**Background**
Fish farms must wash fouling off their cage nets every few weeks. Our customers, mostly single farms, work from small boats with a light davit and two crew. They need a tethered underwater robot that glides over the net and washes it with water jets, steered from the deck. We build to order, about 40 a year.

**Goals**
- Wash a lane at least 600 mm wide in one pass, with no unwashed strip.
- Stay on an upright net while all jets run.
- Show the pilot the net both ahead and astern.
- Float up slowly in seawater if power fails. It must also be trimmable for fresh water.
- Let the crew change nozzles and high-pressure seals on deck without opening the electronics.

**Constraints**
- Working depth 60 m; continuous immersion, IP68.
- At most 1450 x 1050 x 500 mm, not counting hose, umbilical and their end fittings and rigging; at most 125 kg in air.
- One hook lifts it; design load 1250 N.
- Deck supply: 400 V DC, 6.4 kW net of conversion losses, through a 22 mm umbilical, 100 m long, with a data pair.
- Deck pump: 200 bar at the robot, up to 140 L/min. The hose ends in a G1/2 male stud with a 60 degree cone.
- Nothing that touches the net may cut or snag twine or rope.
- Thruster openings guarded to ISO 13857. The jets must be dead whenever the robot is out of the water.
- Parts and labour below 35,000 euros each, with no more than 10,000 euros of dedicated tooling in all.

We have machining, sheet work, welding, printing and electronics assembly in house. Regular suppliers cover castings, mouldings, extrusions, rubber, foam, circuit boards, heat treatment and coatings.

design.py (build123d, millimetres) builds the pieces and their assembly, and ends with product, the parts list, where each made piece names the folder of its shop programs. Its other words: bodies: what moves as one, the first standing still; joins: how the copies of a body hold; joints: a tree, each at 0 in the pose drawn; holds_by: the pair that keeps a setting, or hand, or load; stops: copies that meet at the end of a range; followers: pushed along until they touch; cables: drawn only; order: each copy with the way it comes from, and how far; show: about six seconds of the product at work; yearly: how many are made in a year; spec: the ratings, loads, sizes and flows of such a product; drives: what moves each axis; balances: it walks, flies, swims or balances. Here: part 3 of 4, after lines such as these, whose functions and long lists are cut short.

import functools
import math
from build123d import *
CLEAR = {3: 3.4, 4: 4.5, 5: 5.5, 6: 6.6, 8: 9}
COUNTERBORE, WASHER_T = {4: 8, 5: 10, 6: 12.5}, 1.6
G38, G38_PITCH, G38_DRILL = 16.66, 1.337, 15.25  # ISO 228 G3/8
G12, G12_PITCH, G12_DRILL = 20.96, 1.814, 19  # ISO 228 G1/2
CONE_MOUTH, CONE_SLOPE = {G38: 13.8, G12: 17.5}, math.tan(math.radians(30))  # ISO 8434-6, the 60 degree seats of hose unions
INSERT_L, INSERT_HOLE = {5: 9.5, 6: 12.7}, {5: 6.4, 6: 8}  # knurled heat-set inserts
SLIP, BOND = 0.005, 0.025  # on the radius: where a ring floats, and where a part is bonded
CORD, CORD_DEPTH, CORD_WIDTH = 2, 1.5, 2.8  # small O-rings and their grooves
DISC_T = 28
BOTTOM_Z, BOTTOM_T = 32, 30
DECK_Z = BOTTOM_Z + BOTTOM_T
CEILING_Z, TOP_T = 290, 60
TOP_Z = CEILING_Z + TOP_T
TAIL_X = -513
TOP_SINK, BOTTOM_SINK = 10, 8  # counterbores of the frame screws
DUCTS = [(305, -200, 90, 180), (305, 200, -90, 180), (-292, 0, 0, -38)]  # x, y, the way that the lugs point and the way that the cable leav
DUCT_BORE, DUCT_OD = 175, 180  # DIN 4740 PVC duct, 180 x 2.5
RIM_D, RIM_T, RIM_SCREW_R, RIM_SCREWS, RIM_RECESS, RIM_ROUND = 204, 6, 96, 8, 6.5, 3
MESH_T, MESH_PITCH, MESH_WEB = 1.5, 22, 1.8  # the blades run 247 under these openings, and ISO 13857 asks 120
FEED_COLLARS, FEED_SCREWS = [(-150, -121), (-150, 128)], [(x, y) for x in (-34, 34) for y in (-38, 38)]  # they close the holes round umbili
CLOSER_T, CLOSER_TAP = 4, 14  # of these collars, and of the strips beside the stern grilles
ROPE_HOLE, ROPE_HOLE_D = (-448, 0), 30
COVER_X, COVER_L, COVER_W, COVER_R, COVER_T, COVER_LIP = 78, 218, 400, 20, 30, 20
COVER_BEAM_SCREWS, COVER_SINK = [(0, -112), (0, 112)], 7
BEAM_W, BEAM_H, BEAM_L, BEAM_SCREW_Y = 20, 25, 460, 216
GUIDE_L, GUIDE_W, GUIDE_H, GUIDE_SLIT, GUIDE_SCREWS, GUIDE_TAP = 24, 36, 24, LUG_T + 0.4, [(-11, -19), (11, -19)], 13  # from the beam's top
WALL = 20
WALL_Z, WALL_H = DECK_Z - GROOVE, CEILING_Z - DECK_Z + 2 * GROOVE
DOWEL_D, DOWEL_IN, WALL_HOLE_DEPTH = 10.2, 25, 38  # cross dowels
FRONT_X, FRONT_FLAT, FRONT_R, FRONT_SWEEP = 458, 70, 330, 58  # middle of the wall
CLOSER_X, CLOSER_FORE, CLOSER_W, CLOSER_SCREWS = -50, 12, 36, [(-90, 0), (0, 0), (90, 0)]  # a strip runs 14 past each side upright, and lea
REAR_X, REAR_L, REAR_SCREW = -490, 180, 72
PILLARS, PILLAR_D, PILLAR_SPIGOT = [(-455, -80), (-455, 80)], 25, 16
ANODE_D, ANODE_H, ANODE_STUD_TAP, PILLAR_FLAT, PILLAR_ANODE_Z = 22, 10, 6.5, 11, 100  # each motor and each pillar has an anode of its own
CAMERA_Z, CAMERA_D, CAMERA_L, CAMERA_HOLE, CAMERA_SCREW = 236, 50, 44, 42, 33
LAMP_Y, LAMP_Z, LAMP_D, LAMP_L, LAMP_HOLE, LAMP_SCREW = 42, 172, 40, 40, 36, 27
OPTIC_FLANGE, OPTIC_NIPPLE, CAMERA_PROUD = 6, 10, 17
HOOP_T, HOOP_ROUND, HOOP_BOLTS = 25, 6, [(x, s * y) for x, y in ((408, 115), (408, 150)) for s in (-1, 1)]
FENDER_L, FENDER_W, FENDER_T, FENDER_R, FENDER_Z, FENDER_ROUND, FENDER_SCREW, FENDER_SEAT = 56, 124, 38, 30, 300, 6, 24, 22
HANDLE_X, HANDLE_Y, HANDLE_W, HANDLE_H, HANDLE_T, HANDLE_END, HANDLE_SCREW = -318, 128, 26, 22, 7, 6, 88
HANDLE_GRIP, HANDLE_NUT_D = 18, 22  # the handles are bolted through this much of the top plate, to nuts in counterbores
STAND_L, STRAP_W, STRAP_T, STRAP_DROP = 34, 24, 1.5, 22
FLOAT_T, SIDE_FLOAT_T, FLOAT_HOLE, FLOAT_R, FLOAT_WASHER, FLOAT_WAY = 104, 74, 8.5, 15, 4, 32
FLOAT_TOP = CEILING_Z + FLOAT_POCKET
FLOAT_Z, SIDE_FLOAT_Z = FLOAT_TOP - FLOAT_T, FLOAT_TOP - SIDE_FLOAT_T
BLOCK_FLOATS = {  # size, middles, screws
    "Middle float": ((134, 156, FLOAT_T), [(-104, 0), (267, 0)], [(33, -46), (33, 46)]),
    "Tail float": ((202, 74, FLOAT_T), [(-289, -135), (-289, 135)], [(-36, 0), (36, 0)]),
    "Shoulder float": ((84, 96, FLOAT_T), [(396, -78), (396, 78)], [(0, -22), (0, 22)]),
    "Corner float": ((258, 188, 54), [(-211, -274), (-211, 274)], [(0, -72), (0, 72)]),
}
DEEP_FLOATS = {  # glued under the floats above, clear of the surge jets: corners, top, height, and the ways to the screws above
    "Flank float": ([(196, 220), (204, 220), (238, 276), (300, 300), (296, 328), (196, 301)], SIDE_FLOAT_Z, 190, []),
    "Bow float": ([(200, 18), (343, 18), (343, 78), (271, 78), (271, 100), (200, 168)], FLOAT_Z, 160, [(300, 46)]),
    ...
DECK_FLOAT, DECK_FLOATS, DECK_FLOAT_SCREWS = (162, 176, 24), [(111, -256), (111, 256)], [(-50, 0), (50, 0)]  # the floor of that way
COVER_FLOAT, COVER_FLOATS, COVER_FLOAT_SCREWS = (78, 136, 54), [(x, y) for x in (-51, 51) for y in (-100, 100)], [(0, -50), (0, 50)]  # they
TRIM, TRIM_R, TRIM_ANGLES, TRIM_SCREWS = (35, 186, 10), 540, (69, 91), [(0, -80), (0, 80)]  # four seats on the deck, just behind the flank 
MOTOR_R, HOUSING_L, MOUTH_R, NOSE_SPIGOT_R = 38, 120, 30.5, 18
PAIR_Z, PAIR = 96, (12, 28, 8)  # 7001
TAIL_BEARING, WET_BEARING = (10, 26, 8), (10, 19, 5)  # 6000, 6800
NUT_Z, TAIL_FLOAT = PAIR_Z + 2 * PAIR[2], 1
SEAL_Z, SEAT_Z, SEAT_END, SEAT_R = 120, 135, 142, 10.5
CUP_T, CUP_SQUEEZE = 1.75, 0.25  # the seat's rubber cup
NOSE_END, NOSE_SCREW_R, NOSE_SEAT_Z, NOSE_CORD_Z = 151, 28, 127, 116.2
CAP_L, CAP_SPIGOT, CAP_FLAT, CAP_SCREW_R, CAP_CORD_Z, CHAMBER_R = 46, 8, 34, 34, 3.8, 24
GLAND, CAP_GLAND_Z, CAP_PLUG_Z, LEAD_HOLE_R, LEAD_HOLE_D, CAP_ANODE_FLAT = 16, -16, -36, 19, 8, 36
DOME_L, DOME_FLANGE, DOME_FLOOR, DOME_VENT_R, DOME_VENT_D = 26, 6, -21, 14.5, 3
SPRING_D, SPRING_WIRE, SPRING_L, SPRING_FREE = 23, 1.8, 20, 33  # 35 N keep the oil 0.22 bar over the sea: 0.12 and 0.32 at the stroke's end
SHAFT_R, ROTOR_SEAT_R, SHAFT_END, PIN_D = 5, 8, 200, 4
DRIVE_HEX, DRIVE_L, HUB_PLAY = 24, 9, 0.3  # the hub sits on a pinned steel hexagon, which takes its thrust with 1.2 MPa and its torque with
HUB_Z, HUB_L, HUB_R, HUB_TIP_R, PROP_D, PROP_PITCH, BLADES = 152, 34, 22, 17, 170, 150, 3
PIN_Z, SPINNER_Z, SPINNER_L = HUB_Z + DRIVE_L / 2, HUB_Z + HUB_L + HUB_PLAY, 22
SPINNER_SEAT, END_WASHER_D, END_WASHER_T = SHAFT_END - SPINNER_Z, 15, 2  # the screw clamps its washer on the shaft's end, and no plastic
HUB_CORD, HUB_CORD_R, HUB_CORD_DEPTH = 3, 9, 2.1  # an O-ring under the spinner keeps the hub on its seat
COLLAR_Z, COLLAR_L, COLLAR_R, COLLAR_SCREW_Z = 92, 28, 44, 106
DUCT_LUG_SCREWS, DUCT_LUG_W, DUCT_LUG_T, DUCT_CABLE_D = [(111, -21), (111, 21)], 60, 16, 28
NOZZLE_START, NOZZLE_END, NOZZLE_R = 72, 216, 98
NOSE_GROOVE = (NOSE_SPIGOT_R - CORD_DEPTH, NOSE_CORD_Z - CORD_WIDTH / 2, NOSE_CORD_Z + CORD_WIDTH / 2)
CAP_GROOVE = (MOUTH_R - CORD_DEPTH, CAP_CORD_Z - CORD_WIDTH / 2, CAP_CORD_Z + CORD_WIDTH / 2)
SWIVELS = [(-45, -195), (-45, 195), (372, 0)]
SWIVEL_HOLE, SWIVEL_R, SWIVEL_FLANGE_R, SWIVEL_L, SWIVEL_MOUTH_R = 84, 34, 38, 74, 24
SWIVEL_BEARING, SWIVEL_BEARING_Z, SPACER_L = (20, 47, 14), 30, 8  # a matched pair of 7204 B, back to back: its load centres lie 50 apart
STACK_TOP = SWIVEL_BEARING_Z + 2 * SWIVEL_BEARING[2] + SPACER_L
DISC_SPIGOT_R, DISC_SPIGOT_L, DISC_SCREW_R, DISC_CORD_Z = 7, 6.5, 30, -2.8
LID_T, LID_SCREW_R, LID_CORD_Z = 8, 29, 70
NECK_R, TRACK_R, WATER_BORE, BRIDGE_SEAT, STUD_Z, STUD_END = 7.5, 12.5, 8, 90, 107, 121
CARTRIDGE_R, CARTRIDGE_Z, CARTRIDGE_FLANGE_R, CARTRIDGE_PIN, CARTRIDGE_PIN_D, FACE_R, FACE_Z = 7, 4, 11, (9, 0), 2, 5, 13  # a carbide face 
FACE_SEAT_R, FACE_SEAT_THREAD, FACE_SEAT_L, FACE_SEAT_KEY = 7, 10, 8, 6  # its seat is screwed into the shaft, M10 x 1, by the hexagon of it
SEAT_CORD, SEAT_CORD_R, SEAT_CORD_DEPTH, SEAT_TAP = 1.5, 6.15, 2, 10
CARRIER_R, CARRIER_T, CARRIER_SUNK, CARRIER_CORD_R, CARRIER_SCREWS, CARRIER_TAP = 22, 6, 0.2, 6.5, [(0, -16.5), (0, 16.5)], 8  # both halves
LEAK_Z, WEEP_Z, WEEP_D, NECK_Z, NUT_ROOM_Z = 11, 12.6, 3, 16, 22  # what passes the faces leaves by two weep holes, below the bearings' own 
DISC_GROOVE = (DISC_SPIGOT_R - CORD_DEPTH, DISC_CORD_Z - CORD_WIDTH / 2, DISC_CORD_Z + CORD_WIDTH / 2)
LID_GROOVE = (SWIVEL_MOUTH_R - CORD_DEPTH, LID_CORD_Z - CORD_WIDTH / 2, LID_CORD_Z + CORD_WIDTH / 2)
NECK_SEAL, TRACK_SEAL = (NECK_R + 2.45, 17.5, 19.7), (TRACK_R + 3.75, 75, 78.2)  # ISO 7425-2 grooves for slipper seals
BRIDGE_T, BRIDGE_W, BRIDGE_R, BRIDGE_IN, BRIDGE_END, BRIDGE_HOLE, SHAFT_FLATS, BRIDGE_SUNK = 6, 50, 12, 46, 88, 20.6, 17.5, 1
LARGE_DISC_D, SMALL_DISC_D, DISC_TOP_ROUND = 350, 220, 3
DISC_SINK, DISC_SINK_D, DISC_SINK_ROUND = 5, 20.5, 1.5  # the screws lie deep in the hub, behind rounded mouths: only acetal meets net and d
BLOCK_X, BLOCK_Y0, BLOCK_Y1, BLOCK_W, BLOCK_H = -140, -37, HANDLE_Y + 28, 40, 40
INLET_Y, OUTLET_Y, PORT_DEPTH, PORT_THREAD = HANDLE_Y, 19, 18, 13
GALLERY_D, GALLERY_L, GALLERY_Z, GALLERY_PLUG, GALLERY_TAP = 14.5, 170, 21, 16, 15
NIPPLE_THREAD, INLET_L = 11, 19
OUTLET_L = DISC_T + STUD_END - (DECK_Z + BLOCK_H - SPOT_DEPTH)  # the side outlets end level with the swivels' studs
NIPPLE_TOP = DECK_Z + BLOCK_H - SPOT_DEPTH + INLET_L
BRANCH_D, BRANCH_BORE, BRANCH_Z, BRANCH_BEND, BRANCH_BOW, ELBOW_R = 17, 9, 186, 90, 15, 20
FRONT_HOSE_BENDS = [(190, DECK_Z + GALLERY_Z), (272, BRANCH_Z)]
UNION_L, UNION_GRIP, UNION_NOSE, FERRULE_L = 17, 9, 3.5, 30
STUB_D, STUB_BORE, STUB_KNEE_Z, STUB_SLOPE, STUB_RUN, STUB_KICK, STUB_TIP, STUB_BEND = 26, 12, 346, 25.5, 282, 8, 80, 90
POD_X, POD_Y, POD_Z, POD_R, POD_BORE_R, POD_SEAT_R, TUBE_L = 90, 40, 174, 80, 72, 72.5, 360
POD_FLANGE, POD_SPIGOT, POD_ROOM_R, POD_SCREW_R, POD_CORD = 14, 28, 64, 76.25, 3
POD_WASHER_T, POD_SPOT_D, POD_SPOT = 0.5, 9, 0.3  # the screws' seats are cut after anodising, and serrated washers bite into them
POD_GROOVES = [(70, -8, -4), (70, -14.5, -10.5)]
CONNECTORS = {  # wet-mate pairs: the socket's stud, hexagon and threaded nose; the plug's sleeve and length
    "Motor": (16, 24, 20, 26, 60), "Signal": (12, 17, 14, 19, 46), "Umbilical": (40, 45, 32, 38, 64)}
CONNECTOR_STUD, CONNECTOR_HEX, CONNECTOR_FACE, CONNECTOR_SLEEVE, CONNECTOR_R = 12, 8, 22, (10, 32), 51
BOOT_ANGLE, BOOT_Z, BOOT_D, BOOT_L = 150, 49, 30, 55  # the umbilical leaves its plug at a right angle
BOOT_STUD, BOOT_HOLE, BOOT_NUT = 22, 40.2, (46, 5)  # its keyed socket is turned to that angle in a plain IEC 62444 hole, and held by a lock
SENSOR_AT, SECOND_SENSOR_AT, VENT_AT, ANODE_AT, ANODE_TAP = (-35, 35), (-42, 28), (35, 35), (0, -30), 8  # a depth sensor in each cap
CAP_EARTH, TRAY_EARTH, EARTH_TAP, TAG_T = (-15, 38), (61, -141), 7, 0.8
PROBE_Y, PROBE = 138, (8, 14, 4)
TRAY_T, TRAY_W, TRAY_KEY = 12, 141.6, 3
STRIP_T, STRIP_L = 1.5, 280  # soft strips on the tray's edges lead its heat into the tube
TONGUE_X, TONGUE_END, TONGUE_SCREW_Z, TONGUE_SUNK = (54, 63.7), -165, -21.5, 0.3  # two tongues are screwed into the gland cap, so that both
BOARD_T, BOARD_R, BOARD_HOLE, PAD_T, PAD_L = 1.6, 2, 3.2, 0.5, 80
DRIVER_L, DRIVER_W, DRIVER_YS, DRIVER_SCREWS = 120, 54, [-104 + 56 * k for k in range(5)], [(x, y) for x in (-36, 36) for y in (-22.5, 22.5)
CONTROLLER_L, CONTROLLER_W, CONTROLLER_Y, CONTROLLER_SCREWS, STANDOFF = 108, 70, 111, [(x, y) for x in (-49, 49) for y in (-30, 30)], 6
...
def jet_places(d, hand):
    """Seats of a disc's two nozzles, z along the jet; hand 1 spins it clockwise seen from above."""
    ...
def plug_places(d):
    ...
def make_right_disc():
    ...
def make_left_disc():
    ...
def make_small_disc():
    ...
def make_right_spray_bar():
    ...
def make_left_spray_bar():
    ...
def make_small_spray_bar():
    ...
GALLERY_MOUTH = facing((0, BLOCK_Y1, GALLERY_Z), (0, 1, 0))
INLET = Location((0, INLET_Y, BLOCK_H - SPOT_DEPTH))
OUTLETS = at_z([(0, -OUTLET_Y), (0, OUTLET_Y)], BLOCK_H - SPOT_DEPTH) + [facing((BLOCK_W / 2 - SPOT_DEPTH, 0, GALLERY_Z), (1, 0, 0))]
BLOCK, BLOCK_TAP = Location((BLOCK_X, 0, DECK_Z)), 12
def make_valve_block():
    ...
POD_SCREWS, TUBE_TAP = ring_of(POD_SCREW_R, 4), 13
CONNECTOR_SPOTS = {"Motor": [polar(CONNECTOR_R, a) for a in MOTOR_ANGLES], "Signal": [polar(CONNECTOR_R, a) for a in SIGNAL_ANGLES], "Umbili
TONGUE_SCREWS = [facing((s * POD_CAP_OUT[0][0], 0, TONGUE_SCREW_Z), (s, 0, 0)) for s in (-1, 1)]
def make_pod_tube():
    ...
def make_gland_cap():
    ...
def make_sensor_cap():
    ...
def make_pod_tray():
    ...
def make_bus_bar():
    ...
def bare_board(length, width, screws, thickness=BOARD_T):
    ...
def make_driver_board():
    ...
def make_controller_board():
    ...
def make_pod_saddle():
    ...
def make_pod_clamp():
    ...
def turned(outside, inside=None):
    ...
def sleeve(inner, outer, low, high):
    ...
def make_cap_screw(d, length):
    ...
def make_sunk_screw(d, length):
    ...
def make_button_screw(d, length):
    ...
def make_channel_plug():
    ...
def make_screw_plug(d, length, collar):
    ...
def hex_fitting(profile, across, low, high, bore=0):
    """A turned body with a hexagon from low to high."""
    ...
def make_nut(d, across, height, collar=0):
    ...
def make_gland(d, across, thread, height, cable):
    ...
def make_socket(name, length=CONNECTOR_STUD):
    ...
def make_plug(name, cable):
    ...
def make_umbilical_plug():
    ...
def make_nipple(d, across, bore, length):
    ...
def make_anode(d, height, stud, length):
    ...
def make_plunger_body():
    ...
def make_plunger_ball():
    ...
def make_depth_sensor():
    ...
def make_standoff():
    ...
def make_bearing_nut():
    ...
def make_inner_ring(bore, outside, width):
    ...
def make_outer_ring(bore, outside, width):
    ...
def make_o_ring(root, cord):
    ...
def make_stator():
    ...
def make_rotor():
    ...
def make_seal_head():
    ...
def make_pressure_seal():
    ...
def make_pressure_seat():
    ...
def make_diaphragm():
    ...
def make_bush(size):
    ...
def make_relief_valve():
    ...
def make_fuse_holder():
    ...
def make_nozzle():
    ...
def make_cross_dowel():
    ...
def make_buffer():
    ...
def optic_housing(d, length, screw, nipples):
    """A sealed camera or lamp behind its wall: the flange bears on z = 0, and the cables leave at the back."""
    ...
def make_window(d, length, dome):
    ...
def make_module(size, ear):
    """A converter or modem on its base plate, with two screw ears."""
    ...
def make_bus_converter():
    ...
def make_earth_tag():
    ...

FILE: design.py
def make_cable_clip():
    r = CLIP_D / 2
    with BuildPart() as clip:
        with BuildSketch(Plane.YZ):
            Rectangle(CLIP_SCREW + CLIP_W / 2, 2 * CLIP_T, align=(Align.MIN, Align.MIN))
            with Locations((0, r + CLIP_T)):
                Circle(r + CLIP_T)
                Circle(r, mode=Mode.SUBTRACT)
        extrude(amount=CLIP_W / 2, both=True)
        bores(at_z([(0, CLIP_SCREW)], 2 * CLIP_T), CLEAR[4], 2 * CLIP_T)
    return clip.part


def make_heat_strip():
    with BuildPart() as strip:
        Box(STRIP_T, STRIP_L, TRAY_T, align=(Align.MIN, Align.CENTER, Align.CENTER))
    return strip.part


def make_leak_probe():
    with BuildPart() as probe:  # its pad follows the tube's bore
        with Locations((0, 0, -POD_BORE_R)):
            Box(*PROBE, align=LOW)
        Cylinder(POD_BORE_R - BOND, TUBE_L, rotation=(90, 0, 0), mode=Mode.INTERSECT)
    return probe.part


def tube_along(corners, d, bore):
    """A hose through corners (point, bend radius)."""
    with BuildPart(mode=Mode.PRIVATE) as hose:
        with BuildLine() as way:
            FilletPolyline(*[c[0] for c in corners], radius=[c[1] for c in corners[1:-1]])
        with BuildSketch(Plane(origin=corners[0][0], z_dir=Vector(corners[1][0]) - Vector(corners[0][0]))):
            Circle(d / 2)
            if bore:
                Circle(bore / 2, mode=Mode.SUBTRACT)
        sweep(path=way.wire())
    return hose.part


@functools.cache
def union_nut(thread, across, bore, shank):
    """A swivel nut on a stud whose end lies at z = 0; it draws the hose's nose into the stud's cone."""
    nose = [(CONE_MOUTH[thread] / 2 + z * CONE_SLOPE, z) for z in (-UNION_NOSE, 2)]
    with BuildPart(mode=Mode.PRIVATE) as nut:
        add(hex_fitting([(shank / 2 + 1, -UNION_GRIP), (shank / 2 + 1, UNION_L - UNION_GRIP + 4, 0.5)], across, -UNION_GRIP, UNION_L - UNION_GRIP, bore))
        bores(under_z([(0, 0)], -UNION_GRIP), thread, UNION_GRIP + 1)
        revolve(half_section(nose, [(bore / 2, z) for _, z in nose]), Axis.Z)
    return nut.part


def ferrule(hose, start):
    return sleeve(hose / 2 - 1, hose / 2 + 2, start, start + FERRULE_L)


BRANCH_STUDS = [(BLOCK * outlet * up(OUTLET_L), Location((*swivel, DISC_T + STUD_END))) for outlet, swivel in zip(OUTLETS, SWIVELS)]


def make_branch_hose(index):
    """From the valve block to a swivel. A side hose has two like elbows and lies in a slack bow; the front one starts straight, and passes under the pod."""
    start, end = BRANCH_STUDS[index]
    first, last = (Vector(p.position.X, p.position.Y, BRANCH_Z) for p in (start, end))
    if index < 2:
        bow = (first + last) / 2 + (BRANCH_BOW, 0, 0)
        corners, outlet = [(first, ELBOW_R), (bow, 2 * BRANCH_BEND)], facing(first, bow - first)
    else:
        corners, outlet = [(Vector(x, 0, z), BRANCH_BEND) for x, z in FRONT_HOSE_BENDS], start * up(-8)
    with BuildPart() as hose:
        add(tube_along([((start * up(3)).position, 0), *corners, (last, ELBOW_R), ((end * up(3)).position, 0)], BRANCH_D, BRANCH_BORE))
        with Locations(start, end):
            add(union_nut(G38, 22, WATER_BORE, BRANCH_D))
        with Locations(outlet, facing(last, corners[-1][0] - last)):
            add(ferrule(BRANCH_D, ELBOW_R + 2))
    return hose.part


STUB_KNEE = Vector(0, 0, STUB_KNEE_Z - NIPPLE_TOP)
STUB_END = STUB_KNEE + STUB_WAY * STUB_RUN + TIP_WAY * STUB_TIP


def make_hose_stub():
    with BuildPart() as hose:
        add(tube_along([((0, 0, 3), 0), (STUB_KNEE, STUB_BEND), (STUB_KNEE + STUB_WAY * STUB_RUN, 200), (STUB_END, 0)], STUB_D, STUB_BORE))
        with Locations(facing(STUB_END, TIP_WAY)):
            add(sleeve(STUB_BORE / 2, 10.5, -1, 28))
        add(union_nut(G12, 30, STUB_BORE - 1, STUB_D))
        add(ferrule(STUB_D, 14))
        turns = [facing(STUB_KNEE + STUB_WAY * s, STUB_WAY) for s in range(66, 268, 14)] + [facing(STUB_END - TIP_WAY * s, TIP_WAY) for s in range(8, 66, 14)]
        with Locations(*turns):
            add(sleeve(STUB_D / 2 - 1.2, STUB_D, 0, 2), mode=Mode.SUBTRACT)
    return hose.part


def make_hose_coupling():
    nose = [(CONE_MOUTH[G12] / 2 - z * CONE_SLOPE, 46 + z) for z in (-2, UNION_NOSE)]  # it seats in the cone of the deck hose's stud, which ends at 46
    with BuildPart() as coupling:  # crimped ferrule and ISO 228 G1/2 swivel nut
        add(hex_fitting([(12, 0, 0.5), (12, 33, 1.5), (8.5, 33), (8.5, 38), (12.5, 38), (12.5, 56, 1)], 27, 41, 54, STUB_BORE - 1))
        bores(at_z([(0, 0)], 56), G12, 11)
        revolve(half_section(nose, [((STUB_BORE - 1) / 2, z) for _, z in nose]), Axis.Z)
        bores(under_z([(0, 0)], 0), 21, 28)
    return coupling.part


def make_hose_strap():
    with BuildPart() as strap:
        with BuildSketch():
            for grow, mode in ((STRAP_T, Mode.ADD), (0, Mode.SUBTRACT)):
                Circle(STUB_D / 2 + grow, mode=mode)
                Rectangle(STUB_D + 2 * grow, STRAP_DROP + grow, align=(Align.CENTER, Align.MAX), mode=mode)
        extrude(amount=STRAP_W / 2, both=True)
    return strap.part


def make_eye_bolt():
    with BuildPart() as bolt:
        revolve(half_section([(4, -13, 0.75), (4, 0), (10, 0), (10, 2.7), (2.2, 6)]), Axis.Z)
        with Locations(Location((0, 0, EYE_OUTER / 2), (90, 0, 0))):
            Torus((EYE_OUTER - EYE_WIRE) / 2, EYE_WIRE / 2)
    return bolt.part


def make_shackle():
    with BuildPart() as bow:
        top = SHACKLE_L + SHACKLE_R
        with BuildLine() as way:
            Line((-SHACKLE_R, 0, 4), (-SHACKLE_R, 0, SHACKLE_L))
            ThreePointArc((-SHACKLE_R, 0, SHACKLE_L), (0, 0, top), (SHACKLE_R, 0, SHACKLE_L))
            Line((SHACKLE_R, 0, SHACKLE_L), (SHACKLE_R, 0, 4))
        with BuildSketch(Location((-SHACKLE_R, 0, 4))):
            Circle(SHACKLE_WIRE / 2)
        sweep(path=way.wire())
        for side, hole in ((-1, 6), (1, 6.4)):
            with Locations(facing((side * SHACKLE_R, 0, 0), (1, 0, 0))):
                Cylinder(6.5, 7)
                Cylinder(hole / 2, 7, mode=Mode.SUBTRACT)
    return bow.part


GRIP_PLACE = facing(GRIP_AT, (-math.cos(math.radians(GRIP_RISE)), 0, math.sin(math.radians(GRIP_RISE))), (0, 1, 0))
GRIP_ROOTS = [(GRIP_PLACE * Location((s * (UMBILICAL_D / 2 + 3), 0, 4))).position for s in (-1, 1)]
EYE_CENTRES = [Vector(x, y, TOP_Z + EYE_OUTER / 2) for x, y in PILLARS]
LEG_WAYS = [(root - eye).normalized() for root, eye in zip(GRIP_ROOTS, EYE_CENTRES)]
SHACKLES = [facing(eye + way * (EYE_OUTER / 2 - EYE_WIRE - 3), way, way.cross(Vector(0, 0, 1))) for eye, way in zip(EYE_CENTRES, LEG_WAYS)]


def make_cable_grip():
    """A braided sleeve on the umbilical, with two wire legs that end in pressed eyes."""
    r, bearing = UMBILICAL_D / 2, SHACKLE_L + SHACKLE_R - (SHACKLE_WIRE + GRIP_WIRE) / 2
    leg = (GRIP_ROOTS[0] - SHACKLES[0].position).length
    with BuildPart() as tail:
        add(tube_along([((0, -2.6, 84), 0), ((0, -15, bearing), 11), ((0, 15, bearing), 11), ((0, 2.6, 84), 0)], GRIP_WIRE, 0))
        revolve(half_section([(6, 78, 1), (6, 106, 1), (2.5, 106), (2.5, leg)]), Axis.Z)
    with BuildPart() as grip:
        revolve(half_section([(r + 4.5, 0, 1), (r + 4.5, 8, 2), (r + 0.9, 8), (r + 0.9, GRIP_L)], [(r + 0.1, 0), (r + 0.1, GRIP_L)]), Axis.Z)
        rows = range(int((GRIP_L - 20) / (GRIP_MESH / 2)) - 1)
        with BuildSketch(*[Plane(origin=(*polar(r - 3, a), 10 + GRIP_MESH / 2 * (k + 1)), z_dir=(*polar(1, a), 0), x_dir=(0, 0, 1)) for k in rows for a in range(36 * (k % 2), 360, 72)]):
            Polygon((-12.4, 0), (0, -5.8), (12.4, 0), (0, 5.8), align=None)
        extrude(amount=5, mode=Mode.SUBTRACT)
        with Locations(*[GRIP_PLACE.inverse() * p for p in SHACKLES]):
            add(tail.part)
    return grip.part


# ---- Where things lie
POD = facing((POD_X, POD_Y, POD_Z), (0, -1, 0), (1, 0, 0))
POD_ENDS = [POD * Location((0, 0, TUBE_L / 2)), facing((POD_X, POD_Y + TUBE_L / 2, POD_Z), (0, 1, 0), (-1, 0, 0))]
POD_SEATS = [end * p for end in POD_ENDS for p in at_z(POD_SCREWS, POD_FLANGE - POD_SPOT)]
SOCKETS = {name: [POD_ENDS[0] * p for p in at_z(spots, POD_FLANGE)] for name, spots in CONNECTOR_SPOTS.items()}
BOOT = SOCKETS["Umbilical"][0] * Rotation(0, 0, BOOT_ANGLE)
TRAY = Location((POD_X, POD_Y, POD_Z), (0, 180, 0))
DRIVERS = [TRAY * Location((0, y, TRAY_T / 2 + PAD_T)) for y in DRIVER_YS]
CONVERTERS = [TRAY * Location((0, y, -TRAY_T / 2), (0, 180, 0)) for y in CONVERTER_YS]
BUS_BARS = [TRAY * Location((-x, 0, -TRAY_T / 2 - CONVERTER[2] - POST_H), (0, 180, 0)) for x in POST_XS]
FUSES = [BUS_BARS[1] * Location((0, y, BUS_T)) for y in BUS_TAPS]
BUS_SEATS = [bar * Location((0, y, BUS_T)) for bar, ys in zip(BUS_BARS, (CONVERTER_YS + BUS_TAPS, CONVERTER_YS)) for y in ys] + [p * up(TAG_T) for p in FUSES]
MODEM_PLACE = TRAY * Location((0, MODEM_Y, -TRAY_T / 2), (0, 180, 0))
CONTROLLER = TRAY * Location((0, CONTROLLER_Y, -TRAY_T / 2 - STANDOFF), (0, 180, 0))
EARTHS = [end * Location((*CAP_EARTH, 0), (180, 0, 0)) for end in POD_ENDS] + [TRAY * Location((*TRAY_EARTH, -TRAY_T / 2), (0, 180, 90))]
SWIVEL_PLACES = at_z(SWIVELS, DISC_T)
DISCS = list(zip(at_z(SWIVELS, 0), (LARGE_DISC_D, LARGE_DISC_D, SMALL_DISC_D), (1, -1, 1)))
MESHES = at_z(DUCTS, TOP_Z - RIM_RECESS) + under_z(DUCTS, BOTTOM_Z + RIM_RECESS)
END_WALLS = [facing((FRONT_X - WALL / 2, 0, 0), (1, 0, 0), (0, 1, 0)), facing((REAR_X + WALL / 2, 0, 0), (-1, 0, 0), (0, -1, 0))]
CAMERAS = [wall * Location((0, CAMERA_Z, 0)) for wall in END_WALLS]
LAMPS = [wall * Location((y, LAMP_Z, 0), (0, 0, 90)) for wall in END_WALLS for y in (-LAMP_Y, LAMP_Y)]
FLOAT_SEATS = ([Location(spot, (180, 0, 0)) for spot in FLOAT_SCREWS] + under_z([(COVER_X + x, y) for x, y in COVER_FLOAT_SPOTS], TOP_Z - COVER_T - COVER_FLOAT[2])
               + at_z(DECK_FLOAT_SPOTS, DECK_Z + DECK_FLOAT[2]))
DEEP_FLOAT_PLACES = {name: [down(top - height), up(top)] for name, (_, top, height, _) in DEEP_FLOATS.items()}
TOP_SEATS, BOTTOM_SEATS = at_z(WALL_SCREWS + LUG_SCREWS, TOP_Z - TOP_SINK), under_z(WALL_SCREWS, BOTTOM_Z + BOTTOM_SINK)
HANDLE_SEATS = under_z(HANDLE_SCREWS, TOP_Z - HANDLE_GRIP)
BEAM = Location((COVER_X, 0, TOP_Z - COVER_T))
STUB = Location((BLOCK_X, INLET_Y, NIPPLE_TOP))
STAND = Location((HANDLE_X, HANDLE_Y, TOP_Z + HANDLE_H))


def each(places, piece, *within):
    """A copy at every place, or at every spot within every place."""
    return [place * spot * piece for place in places for spot in within or [Location()]]


if __name__ == "__main__":
    assembly = Compound(children=[
        up(BOTTOM_Z) * make_bottom_plate(),  # Bottom plate-1
        up(CEILING_Z) * make_top_plate(),  # Top plate-1
        *each([up(CEILING_Z) * p for p in TOP_BUSHES] + [up(BOTTOM_Z) * p for p in BOTTOM_BUSHES], make_bush(4)),  # Guard insert
        *each([up(CEILING_Z) * p for p in HATCH_BUSHES] + [up(BOTTOM_Z) * p for p in TRIM_BUSHES], make_bush(5)),  # Plate insert
        Location((COVER_X, 0, TOP_Z)) * make_inspection_cover(),  # Inspection cover-1
        *each(at_z(HATCH_SCREWS + [(COVER_X, y) for _, y in COVER_BEAM_SCREWS], TOP_Z - COVER_SINK), make_cap_screw(5, 35)),  # Cover screw
        up(WALL_Z) * make_front_upright(),  # Front upright-1
        *each(SIDE_PLACES, make_side_upright(), up(WALL_Z)),  # Side upright
        REAR_PLACE * up(WALL_Z) * make_rear_upright(),  # Rear upright-1
        *each([up(WALL_Z + z) * p for p in WALL_DOWELS for z in (DOWEL_IN, WALL_H - DOWEL_IN)], make_cross_dowel()),  # Cross dowel
        *each(TOP_SEATS[:len(WALL_SCREWS)], make_cap_screw(6, 80)),  # Top screw
        *each(BOTTOM_SEATS, make_cap_screw(6, 50)),  # Bottom screw
        *each(TOP_SEATS + BOTTOM_SEATS + [p * up(FENDER_SEAT) for p in FENDER_SCREWS], sleeve(3.2, 6, 0, WASHER_T), up(-WASHER_T)),  # Frame washer
        *each(FLANK_PLACES, make_flank_grille()),  # Flank grille
        *each(STERN_PLACES, make_stern_grille()),  # Stern grille
        *each(CLOSERS, make_closing_strip()),  # Closing strip
        *each(at_z(FEED_COLLARS, TOP_Z), make_closing_collar()),  # Closing collar
        *each([p * screw for p in CLOSERS for screw in at_z(CLOSER_SCREWS, CLOSER_T)] + at_z(FEED_SPOTS, TOP_Z + CLOSER_T), make_button_screw(4, 16)),  # Closing screw
        *each(GRILLE_SCREWS, make_button_screw(4, 12)),  # Grille screw
        *each(MESHES[:3], make_duct_mesh()),  # Duct mesh
        *each(MESHES[3:], make_intake_mesh()),  # Intake mesh
        *each(MESHES, make_mesh_rim(), up(MESH_T)),  # Mesh rim
        *each(MESHES, make_sunk_screw(4, 16), *at_z(ring_of(RIM_SCREW_R, RIM_SCREWS, 0), MESH_T + RIM_T)),  # Rim screw
        up(DECK_Z) * make_front_hoop(),  # Front hoop-1
        *each(under_z(HOOP_BOLTS, BOTTOM_Z), make_sunk_screw(8, 70)),  # Hoop bolt
        *each(at_z(HOOP_BOLTS, DECK_Z + HOOP_T), sleeve(4.2, 8, 0, WASHER_T)),  # Hoop washer
        *each(at_z(HOOP_BOLTS, DECK_Z + HOOP_T), make_nut(8, 13, 6.8, 2.4), up(WASHER_T)),  # Hoop nut
        *each(TRIM_PLACES, make_trim_weight()),  # Trim weight
        *each(at_z(TRIM_SPOTS, DECK_Z + TRIM[2]), make_cap_screw(5, 30)),  # Trim screw
        Location((TAIL_X, 0, FENDER_Z)) * make_tail_fender(),  # Tail fender-1
        *each(FENDER_SCREWS, make_cap_screw(6, 40), up(FENDER_SEAT)),  # Fender screw
        *each(at_z([(HANDLE_X, -HANDLE_Y), (HANDLE_X, HANDLE_Y)], TOP_Z), make_handle()),  # Handle
        *each(at_z(HANDLE_SCREWS, TOP_Z + HANDLE_END), make_sunk_screw(6, 35)),  # Handle screw
        *each(HANDLE_SEATS, sleeve(3.2, 9, 0, WASHER_T)),  # Handle washer
        *each(HANDLE_SEATS, make_nut(6, 10, 5.2, 1.8), up(WASHER_T)),  # Handle nut
        STAND * make_hose_stand(),  # Hose stand-1
        STAND * down(0) * sleeve(2.5, INSERT_HOLE[5] / 2, -INSERT_L[5], 0),  # Stand insert-1
        STAND * down(-HANDLE_T) * make_sunk_screw(5, 16),  # Stand screw-1
        STAND * Location(SADDLE_PLANE) * up(-8) * make_hose_strap(),  # Hose strap-1
        *each(at_z(PILLARS, DECK_Z), make_pillar()),  # Pillar
        *each(under_z(PILLARS, BOTTOM_Z), make_sunk_screw(8, 40)),  # Pillar screw
        BEAM * make_lifting_beam(),  # Lifting beam-1
        *each(under_z(BEAM_SCREWS, TOP_Z - COVER_T - BEAM_H), make_cap_screw(6, 40)),  # Beam screw
        Location((COVER_X, 0, TOP_Z)) * make_lifting_lug(),  # Lifting lug-1
        BEAM * make_lug_guide(),  # Lug guide-1
        *each([BEAM * p for p in GUIDE_TAPS], make_cap_screw(4, 35), up(GUIDE_L)),  # Guide screw
        BEAM * PLUNGER * make_plunger_body(),  # Plunger body-1
        BEAM * PLUNGER * up(BALL_OUT) * make_plunger_ball(),  # Plunger ball-1
        *each([down(FLOAT_TOP), up(SIDE_FLOAT_Z)], make_side_float()),  # Side float
        *each(DEEP_FLOAT_PLACES["Flank float"], make_flank_float()),  # Flank float
        *each(DEEP_FLOAT_PLACES["Bow float"], make_bow_float()),  # Bow float
        *each(DEEP_FLOAT_PLACES["Cheek float"], make_cheek_float()),  # Cheek float
        *each(DEEP_FLOAT_PLACES["Stern float"], make_stern_float()),  # Stern float
        up(FLOAT_Z) * make_keel_float(),  # Keel float-1
        *each(at_z(DECK_FLOATS, DECK_Z + DECK_FLOAT[2]), make_deck_float()),  # Deck float
        *each(at_z(BLOCK_FLOATS["Middle float"][1], FLOAT_TOP), make_middle_float()),  # Middle float
        *each(at_z(BLOCK_FLOATS["Tail float"][1], FLOAT_TOP), make_tail_float()),  # Tail float
        *each(at_z(BLOCK_FLOATS["Corner float"][1], FLOAT_TOP), make_corner_float()),  # Corner float
        *each(at_z(BLOCK_FLOATS["Shoulder float"][1], FLOAT_TOP), make_shoulder_float()),  # Shoulder float
        *each([Location((COVER_X, 0, 0))], make_cover_float(), *at_z(COVER_FLOATS, TOP_Z - COVER_T)),  # Cover float
        *each(FLOAT_SEATS, sleeve(3.2, 15, 0, FLOAT_WASHER)),  # Float washer
        *each(FLOAT_SEATS[:4], make_cap_screw(6, 90), up(FLOAT_WASHER)),  # Side float screw
        *each(FLOAT_SEATS[4:16], make_cap_screw(6, 120), up(FLOAT_WASHER)),  # Float screw
        *each(FLOAT_SEATS[16:20], make_cap_screw(6, 70), up(FLOAT_WASHER)),  # Corner float screw
        *each(FLOAT_SEATS[20:28], make_cap_screw(6, 70), up(FLOAT_WASHER)),  # Cover float screw
        *each(FLOAT_SEATS[28:], make_cap_screw(6, 40), up(FLOAT_WASHER)),  # Deck float screw
        *each(CAMERAS, optic_housing(CAMERA_D, CAMERA_L, CAMERA_SCREW, [0])),  # Camera
        *each(CAMERAS, make_window(CAMERA_HOLE - 2, WALL + CAMERA_PROUD, 19)),  # Camera dome
        *each(LAMPS, optic_housing(LAMP_D, LAMP_L, LAMP_SCREW, [-8, 8])),  # Lamp
        *each(LAMPS, make_window(LAMP_HOLE - 2, WALL - 2, 3)),  # Lamp lens
        *each(END_WALLS, make_button_screw(4, 25), *at_z(CAMERA_SCREWS + LAMP_SCREWS, WALL)),  # Optic screw
        *each(RISER_PLACES, make_vertical_duct()),  # Vertical duct
        *each([up(0), up(DECK_Z + DUCT_LUG_T - CEILING_Z)], make_duct_lug(), *LUG_PLACES),  # Duct lug
        *each(SURGE_PLACES, make_horizontal_duct()),  # Horizontal duct
        *each(SURGE_PLACES, make_duct_foot()),  # Duct foot

        *each(THRUSTERS, make_motor_spider()),  # Motor spider
        *each(RISER_PLACES, make_button_screw(5, 16), *[p * up((DUCT_OD - DUCT_BORE) / 2) for p in SPIDER_SCREWS]),  # Spider screw
        *each(SURGE_PLACES, make_button_screw(5, 25), *[p * up(NOZZLE_R - DUCT_BORE / 2) for p in SPIDER_SCREWS]),  # Long spider screw
        *each(at_z(LUG_SCREWS, CEILING_Z) + under_z(LUG_SCREWS + SURGE_SCREWS, DECK_Z), sleeve(3, INSERT_HOLE[6] / 2, -INSERT_L[6], 0)),  # Duct insert
        *each(TOP_SEATS[len(WALL_SCREWS):], make_cap_screw(6, 60)),  # Duct screw
        *each(under_z(BLOCK_SCREW_SPOTS + LUG_SCREWS + SURGE_SCREWS, BOTTOM_Z), make_sunk_screw(6, 40)),  # Foot screw
        *each(THRUSTERS, make_motor_housing()),  # Motor housing
        *each(THRUSTERS, make_motor_nose()),  # Motor nose
        *each(THRUSTERS, make_motor_cap()),  # Motor cap
        *each(THRUSTERS, make_motor_dome(), up(-CAP_L)),  # Motor dome
        *each(THRUSTERS, make_diaphragm(), up(-CAP_L)),  # Diaphragm
        *each(THRUSTERS, make_oil_piston(), up(-CAP_L)),  # Oil piston
        *each(THRUSTERS, sleeve(SPRING_D / 2 - SPRING_WIRE, SPRING_D / 2, 0, SPRING_L), up(DOME_FLOOR - CAP_L)),  # Piston spring
        *each(THRUSTERS, make_stator()),  # Stator
        *each(THRUSTERS, make_rotor()),  # Rotor
        *each(THRUSTERS, make_motor_shaft()),  # Motor shaft
        *each(THRUSTERS, make_inner_ring(*PAIR), up(PAIR_Z), up(PAIR_Z + PAIR[2])),  # Thrust bearing inner
        *each(THRUSTERS, make_outer_ring(*PAIR), up(PAIR_Z), up(PAIR_Z + PAIR[2])),  # Thrust bearing outer
        *each(THRUSTERS, make_inner_ring(*TAIL_BEARING)),  # Tail bearing inner
        *each(THRUSTERS, make_outer_ring(*TAIL_BEARING)),  # Tail bearing outer
        *each(THRUSTERS, make_inner_ring(*WET_BEARING), up(NOSE_END - WET_BEARING[2])),  # Wet bearing inner
        *each(THRUSTERS, make_outer_ring(*WET_BEARING), up(NOSE_END - WET_BEARING[2])),  # Wet bearing outer
        *each(THRUSTERS, make_nut(12, 18, 6), up(NUT_Z)),  # Shaft nut
        *each(THRUSTERS, make_seal_head()),  # Seal head
        *each(THRUSTERS, sleeve(SHAFT_R + 0.5, SEAT_R + CUP_SQUEEZE - CUP_T, SEAT_Z, SEAT_END)),  # Seal seat
        *each(THRUSTERS, sleeve(SEAT_R + CUP_SQUEEZE - CUP_T, SEAT_R + CUP_SQUEEZE, SEAT_Z, SEAT_END)),  # Seal cup
        *each(THRUSTERS, make_o_ring(NOSE_GROOVE[0], CORD), up(NOSE_CORD_Z)),  # Nose O-ring
        *each(THRUSTERS, make_o_ring(CAP_GROOVE[0], CORD), up(CAP_CORD_Z)),  # Cap O-ring
        *each(THRUSTERS, make_cap_screw(4, 16), *at_z(ring_of(NOSE_SCREW_R, 4), NOSE_SEAT_Z)),  # Nose screw
        *each(THRUSTERS, make_cap_screw(4, 60), *under_z(ring_of(CAP_SCREW_R, 4), -CAP_L - DOME_FLANGE)),  # Dome screw
        *each(THRUSTERS, make_sunk_screw(6, 16), *[p * up(COLLAR_R - MOTOR_R) for p in COLLAR_SCREWS]),  # Collar screw
        *each(THRUSTERS, make_gland(GLAND, 19, 8, 21, MOTOR_CABLE_D), CAP_GLAND),  # Gland
        *each([p * CAP_ANODE for p in THRUSTERS] + [p * PILLAR_ANODE for p in at_z(PILLARS, DECK_Z)], make_anode(ANODE_D, ANODE_H, 4, 5)),  # Small anode
        *each(THRUSTERS, make_screw_plug(10, 8, 14), CAP_PLUG),  # Port plug
        *each(THRUSTERS, make_drive_collar(), up(HUB_Z)),  # Drive collar
        *each(THRUSTERS, turned([(PIN_D / 2, 0, 0.3), (PIN_D / 2, DRIVE_HEX, 0.3)]), facing((-DRIVE_HEX / 2, 0, PIN_Z), (1, 0, 0))),  # Drive pin
        *each(THRUSTERS[0:5:2], make_right_propeller(), up(HUB_Z)),  # Right propeller
        *each(THRUSTERS[1:5:2], make_left_propeller(), up(HUB_Z)),  # Left propeller
        *each(THRUSTERS, make_spinner(), up(SPINNER_Z)),  # Spinner
        *each(THRUSTERS, make_o_ring(SHAFT_R, HUB_CORD), up(SPINNER_Z + (HUB_CORD_DEPTH - HUB_PLAY) / 2)),  # Hub O-ring
        *each(THRUSTERS, sleeve(2.65, END_WASHER_D / 2, 0, END_WASHER_T), up(SHAFT_END)),  # Spinner washer
        *each(THRUSTERS, make_cap_screw(5, 12), up(SHAFT_END + END_WASHER_T)),  # Spinner screw
        *each(at_z(SWIVELS, DECK_Z), make_swivel_bridge()),  # Swivel bridge
        *each(under_z(BRIDGE_SCREW_SPOTS, BOTTOM_Z + BRIDGE_SUNK) + under_z(BUFFERS, BOTTOM_Z), make_sunk_screw(6, 35)),  # Deck screw
        *each(SWIVEL_PLACES, make_water_shaft()),  # Water shaft
        *each(SWIVEL_PLACES, make_nut(20, 30, 10), up(BRIDGE_SEAT + BRIDGE_T)),  # Bridge nut
        *each(SWIVEL_PLACES, make_inner_ring(*SWIVEL_BEARING), up(SWIVEL_BEARING_Z), up(STACK_TOP - SWIVEL_BEARING[2])),  # Swivel bearing inner
        *each(SWIVEL_PLACES, make_outer_ring(*SWIVEL_BEARING), up(SWIVEL_BEARING_Z), up(STACK_TOP - SWIVEL_BEARING[2])),  # Swivel bearing outer
        *each(SWIVEL_PLACES, make_bearing_spacer(), up(SWIVEL_BEARING_Z + SWIVEL_BEARING[2])),  # Bearing spacer
        *each(SWIVEL_PLACES, make_outer_spacer(), up(SWIVEL_BEARING_Z + SWIVEL_BEARING[2])),  # Outer spacer
        *each(SWIVEL_PLACES, make_bearing_nut(), up(SWIVEL_BEARING_Z)),  # Bearing nut
        *each(SWIVEL_PLACES, make_swivel_housing()),  # Swivel housing
        *each(SWIVEL_PLACES, make_swivel_cover()),  # Swivel cover
        *each(SWIVEL_PLACES, make_cap_screw(5, 16), *at_z(ring_of(LID_SCREW_R, 4), SWIVEL_L + LID_T)),  # Swivel screw
        *each(SWIVEL_PLACES, sleeve(NECK_R, NECK_SEAL[0] + 0.4, NECK_SEAL[1] + 0.1, NECK_SEAL[2] - 0.1)),  # Bearing seal
        *each(SWIVEL_PLACES, make_pressure_seal()),  # Pressure seal
        *each(SWIVEL_PLACES, make_o_ring(CARRIER_CORD_R - CORD, CORD), up(CARTRIDGE_Z - CORD_DEPTH / 2)),  # Cartridge O-ring
        *each(SWIVEL_PLACES, make_seal_carrier()),  # Seal carrier
        *each(SWIVEL_PLACES, make_sunk_screw(4, 12), *under_z(CARRIER_SCREWS, CARRIER_SUNK)),  # Carrier screw
        *each(SWIVEL_PLACES, make_pressure_seat()),  # Pressure seat
        *each(SWIVEL_PLACES, make_o_ring(FACE_SEAT_THREAD / 2, SEAT_CORD), up(NECK_Z + SEAT_CORD_DEPTH / 2)),  # Seat O-ring
        *each(SWIVEL_PLACES, sleeve(TRACK_R, TRACK_SEAL[0] + 0.5, TRACK_SEAL[1] + 0.1, TRACK_SEAL[2] - 0.1)),  # Sea seal
        *each(SWIVEL_PLACES, make_o_ring(LID_GROOVE[0], CORD), up(LID_CORD_Z)),  # Swivel O-ring
        *each(SWIVEL_PLACES, make_o_ring(DISC_GROOVE[0], CORD), up(DISC_CORD_Z)),  # Disc O-ring
        DISCS[0][0] * make_right_disc(),  # Right disc-1
        DISCS[1][0] * make_left_disc(),  # Left disc-1
        DISCS[2][0] * make_small_disc(),  # Small disc-1
        DISCS[0][0] * make_right_spray_bar(),  # Right spray bar-1
        DISCS[1][0] * make_left_spray_bar(),  # Left spray bar-1
        DISCS[2][0] * make_small_spray_bar(),  # Small spray bar-1
        *each(at_z(SWIVELS, 0), make_sunk_screw(8, 35), *under_z(DISC_SCREWS, DISC_SINK)),  # Disc screw
        *each([p * jet for p, d, hand in DISCS for jet in jet_places(d, hand)], make_nozzle()),  # Nozzle
        *each([p * plug for p, d, _ in DISCS for plug in plug_places(d)], make_channel_plug()),  # Channel plug
        BLOCK * make_valve_block(),  # Valve block-1
        BLOCK * GALLERY_MOUTH * make_screw_plug(GALLERY_PLUG, 12, 22),  # Gallery plug-1
        BLOCK * INLET * make_nipple(G12, 27, STUB_BORE, INLET_L),  # Inlet nipple-1
        *each([BLOCK], make_nipple(G38, 22, BRANCH_BORE, OUTLET_L), *OUTLETS),  # Outlet nipple
        Location() * make_branch_hose(0),  # Right hose-1
        Location() * make_branch_hose(1),  # Left hose-1
        Location() * make_branch_hose(2),  # Front hose-1
        STUB * make_hose_stub(),  # Hose stub-1
        STUB * facing(STUB_END, TIP_WAY) * make_hose_coupling(),  # Hose coupling-1
        POD * make_pod_tube(),  # Pod tube-1
        POD_ENDS[0] * make_gland_cap(),  # Gland cap-1
        POD_ENDS[1] * make_sensor_cap(),  # Sensor cap-1
        *each(POD_ENDS, make_o_ring(POD_GROOVES[0][0], POD_CORD), *[up((low + high) / 2) for _, low, high in POD_GROOVES]),  # Pod O-ring
        *each(POD_SEATS, sleeve(2.15, 4, 0, POD_WASHER_T)),  # Pod washer
        *each(POD_SEATS, make_cap_screw(4, 25), up(POD_WASHER_T)),  # Pod screw
        *each(SOCKETS["Motor"], make_socket("Motor")),  # Motor socket
        *each(SOCKETS["Motor"], make_plug("Motor", MOTOR_CABLE_D)),  # Motor plug
        *each(SOCKETS["Signal"], make_socket("Signal")),  # Signal socket
        *each(SOCKETS["Signal"], make_plug("Signal", SIGNAL_CABLE_D)),  # Signal plug
        BOOT * make_socket("Umbilical", BOOT_STUD),  # Umbilical socket-1
        BOOT * facing((0, 0, -POD_FLANGE), (0, 0, -1)) * make_nut(CONNECTORS["Umbilical"][0], *BOOT_NUT),  # Socket nut-1
        BOOT * make_umbilical_plug(),  # Umbilical plug-1
        *each([end * Location((*spot, POD_FLANGE)) for end, spot in zip(POD_ENDS[::-1], (SENSOR_AT, SECOND_SENSOR_AT))], make_depth_sensor()),  # Depth sensor
        POD_ENDS[1] * Location((*VENT_AT, POD_FLANGE)) * make_relief_valve(),  # Relief valve-1
        POD_ENDS[1] * Location((*ANODE_AT, POD_FLANGE)) * make_anode(2 * ANODE_D, 12, 5, 6.5),  # Anode-1
        TRAY * make_pod_tray(),  # Pod tray-1
        *each([POD_ENDS[0] * p for p in TONGUE_SCREWS], make_sunk_screw(4, 16), up(-TONGUE_SUNK)),  # Tray screw
        *each([TRAY, TRAY * Rotation(0, 0, 180)], make_heat_strip(), Location((TRAY_W / 2, 0, 0))),  # Heat strip
        *each(EARTHS, make_earth_tag()),  # Earth tag
        *each(EARTHS, make_cap_screw(4, 6), up(TAG_T)),  # Earth screw
        Location((POD_X, POD_Y + PROBE_Y, POD_Z)) * make_leak_probe(),  # Leak probe-1
        *each(DRIVERS, bare_board(PAD_L, DRIVER_W, DRIVER_SCREWS, PAD_T), up(-PAD_T)),  # Thermal pad
        *each(DRIVERS, make_driver_board()),  # Driver board
        *each(DRIVERS, make_cap_screw(3, 8), *at_z(DRIVER_SCREWS, BOARD_T)),  # Driver screw
        *each(CONVERTERS, make_bus_converter()),  # Bus converter
        *each(BUS_BARS, make_bus_bar()),  # Bus bar
        *each(FUSES[:5], make_fuse_holder()),  # Driver fuse
        FUSES[5] * make_fuse_holder(),  # Controller fuse-1
        *each(BUS_SEATS, make_cap_screw(4, 8)),  # Bus screw
        MODEM_PLACE * make_module(MODEM, 4),  # Tether modem-1
        *each(CONVERTERS + [MODEM_PLACE], make_cap_screw(3, 10), *at_z(MODULE_SCREWS, 4)),  # Module screw
        *each([CONTROLLER], make_standoff(), *at_z(CONTROLLER_SCREWS, -STANDOFF)),  # Standoff
        CONTROLLER * make_controller_board(),  # Controller board-1
        *each([CONTROLLER], make_cap_screw(3, 6), *at_z(CONTROLLER_SCREWS, BOARD_T)),  # Controller screw
        *each(at_z(CLAMPS, POD_Z), make_pod_saddle()),  # Pod saddle
        *each(at_z(CLAMPS, POD_Z), make_pod_clamp()),  # Pod clamp
        *each(at_z([(x + u, y) for x, y in CLAMPS for u in (-CLAMP_SCREW, CLAMP_SCREW)], POD_Z + CLAMP_EAR), make_cap_screw(6, 35)),  # Clamp screw
        *each(at_z(BUFFERS, DECK_Z), make_buffer()),  # Rubber mount
        *each(CLIP_PLACES + SADDLE_CLIPS, make_cable_clip()),  # Cable clip
        *each(CLIP_PLACES + SADDLE_CLIPS, make_cap_screw(4, 12), Location((0, CLIP_SCREW, 2 * CLIP_T))),  # Clip screw
        *each([facing((x, y, TOP_Z), (0, 0, 1), (way.X, way.Y, 0)) for (x, y), way in zip(PILLARS, LEG_WAYS)], make_eye_bolt()),  # Eye bolt
        *each(SHACKLES, make_shackle()),  # Shackle
        *each(SHACKLES, turned([(3, -27, 0.5), (3, 0), (5.5, 0), (5.5, 6, 1.5)]), facing((SHACKLE_R + 3.5, 0, 0), (1, 0, 0))),  # Shackle pin
        GRIP_PLACE * make_cable_grip(),  # Cable grip-1
    ])


# ---- Cables
def run(d, finish, corners, place=Location()):
    """A cable along straight stretches, bent at three diameters and a little more."""
    points = [(place * Location(tuple(c))).position for c in corners]
    ways = [(b - a).normalized() for a, b in zip(points, points[1:])]
    through = [(points[0], ways[0])]
    for before, corner, after, come, go in zip(points, points[1:], points[2:], ways, ways[1:]):
        back = min(3.05 * d * math.tan(math.radians(come.get_angle(go)) / 2), 0.495 * (corner - before).length * (2 if before is points[0] else 1), 0.495 * (after - corner).length * (2 if after is points[-1] else 1))
        through += [(corner - come * back, come), (corner + go * back, go)]
    return cable(d, finish, through + [(points[-1], ways[-1])])


def flowing(points):
    points = [Vector(p) for p in points]
    return [(p, (points[min(k + 1, len(points) - 1)] - points[max(k - 1, 0)]).normalized()) for k, p in enumerate(points)]


def cable(d, finish, through):
    return {"d": d, "finish": finish, "through": [["frame", [round(v, 1) for v in p], [round(v, 3) for v in way]] for p, way in through]}


def from_plug(name, k, reach):
    return [(SOCKETS[name][k] * up(z)).position for z in (CONNECTOR_SLEEVE[1] + 2, reach)]


def from_socket(name, k, y):
    """Inside the pod, in the tray's coordinates."""
    x, z = CONNECTOR_SPOTS[name][k]
    return [(-x, -TUBE_L / 2 - CONNECTOR_STUD / 2, -z), (-x, y, -z)]


def to_motor(k, reach):
    return [(THRUSTERS[k] * CAP_GLAND * up(z)).position for z in (reach, -4)]


def umbilical():
    below = run(UMBILICAL_D, "yellow rubber", [(BOOT * Location((x, 0, BOOT_Z))).position for x in (8, 144)] + [(-150, -123, 246), (-150, -123, 320)])
    arch = flowing([(-150, -123, 320), (-158, -121, 350), (-174, -116, 392), (-206, -106, 444), (-255, -92, 486), (-330, -72, 503), (-425, -48, 496), (-550, -14, 468), GRIP_AT])[1:-1]
    gripped = [((GRIP_PLACE * up(z)).position, GRIP_PLACE.z_axis.direction) for z in (-12, GRIP_L / 2, GRIP_L + 30)]
    below["through"] += cable(UMBILICAL_D, "", arch + gripped)["through"]
    return below


CLIP_LANE, DRIVER_TOP = DECK_Z + CLIP_T + CLIP_D / 2, TRAY_T / 2 + PAD_T + BOARD_T
AFT_LANE, AFT_LANE_Z = POD_X - CLAMP_HALF - CLIP_T - CLIP_D / 2, POD_Z + SADDLE_CLIP_Z
TERMINAL_Z, SIGNAL_Z, SOCKET_Z = DRIVER_TOP + 9, DRIVER_TOP + 4, -TRAY_T / 2 - STANDOFF - BOARD_T - 4
MODULE_TOP, MODEM_TOP = -TRAY_T / 2 - CONVERTER[2], -TRAY_T / 2 - MODEM[2]
BUS_TOP, FUSE_TOP = (MODULE_TOP - POST_H - BUS_T - rise for rise in (4, FUSE_Z + FUSE[2]))
FEEDS = [(-POST_XS[0], BUS_TOP, "black rubber"), (-POST_XS[1] - FUSE_X, FUSE_TOP, "red rubber")]
MOTOR_REACH, SIGNAL_REACH = 112, 70  # from the gland cap to where the cables turn
MOTOR_TURN, SIGNAL_TURN = (POD_Y - TUBE_L / 2 - POD_FLANGE - reach for reach in (MOTOR_REACH, SIGNAL_REACH))
MOTOR_WAYS = [from_plug("Motor", k, MOTOR_REACH) + way for k, way in enumerate((
    [(138, MOTOR_TURN, 250), (150, -200, 250)] + to_motor(0, 75),
    [(FRONT_LANE, MOTOR_TURN, 218), (FRONT_LANE, 110, 218)] + to_motor(1, 87),
    [(110, MOTOR_TURN - 8, 215), (0, -200, 252), (-8, -90, 252)] + to_motor(2, 112),
    to_motor(3, 56),
    [(AFT_LANE, MOTOR_TURN - 6, 132), (AFT_LANE, -110, AFT_LANE_Z), (AFT_LANE, 195, AFT_LANE_Z)] + to_motor(4, 50)))]
FRONT_CAMERA, REAR_CAMERA = ((p * up(-CAMERA_L)).position.X for p in CAMERAS)
FRONT_LAMP, REAR_LAMP = ((p * up(-LAMP_L)).position.X for p in LAMPS[::2])
OPTIC_WAYS = [from_plug("Signal", 0, SIGNAL_REACH) + [(183, SIGNAL_TURN, 205), (183, -5, 205), (348, -5, 205), (370, 0, CAMERA_Z), (FRONT_CAMERA, 0, CAMERA_Z)],
              from_plug("Signal", 1, SIGNAL_REACH + 7) + [(190, SIGNAL_TURN - 7, 205), (190, -12, 205), (347, -12, 205), (370, -LAMP_Y - 8, LAMP_Z), (FRONT_LAMP, -LAMP_Y - 8, LAMP_Z)],
              from_plug("Signal", 2, SIGNAL_REACH) + [(SIGNAL_LANE + 3, SIGNAL_TURN, CLIP_LANE), (SIGNAL_LANE + 3, -92, CLIP_LANE), (-90, -92, CLIP_LANE), (-200, -122, CLIP_LANE), (-402, -122, CLIP_LANE),
                                                      (-402, -122, 185), (-402, -42, CAMERA_Z), (-402, 0, CAMERA_Z), (REAR_CAMERA, 0, CAMERA_Z)],
              from_plug("Signal", 3, SIGNAL_REACH) + [(SIGNAL_LANE - 3, SIGNAL_TURN, CLIP_LANE), (SIGNAL_LANE - 3, -99, CLIP_LANE), (-90, -99, CLIP_LANE), (-200, -128, CLIP_LANE), (-410, -128, CLIP_LANE),
                                                      (-410, -128, 130), (-408, -LAMP_Y - 8, LAMP_Z), (REAR_LAMP, -LAMP_Y - 8, LAMP_Z)],
              *[[(x, 8 - LAMP_Y, LAMP_Z), (x - way, 8 - LAMP_Y, LAMP_Z), (x - way, 0, LAMP_Z + rise), (x - way, LAMP_Y - 8, LAMP_Z), (x, LAMP_Y - 8, LAMP_Z)]
                for x, way, rise in ((FRONT_LAMP, 30, 42), (REAR_LAMP, -34, -10))]]


ROPE = [[(ROPE_HOLE[0] + 7.2, 0, CEILING_Z - 10), (ROPE_HOLE[0] + 7.2, 0, TOP_Z), (-443, 0, 398), (-476, 0, 422), (-524, 0, 403), (-584, 0, 369), (-680, 0, 335), (-780, 0, 295)],
        [(ROPE_HOLE[0] - 7.2, 0, CEILING_Z - 10), (ROPE_HOLE[0] - 7.2, 0, TOP_Z), (-457, 0, 392), (-477, 0, 406), (-517, 0, 389), (-580, -4, 354), (-660, -18, 318), (-735, -30, 285)]]
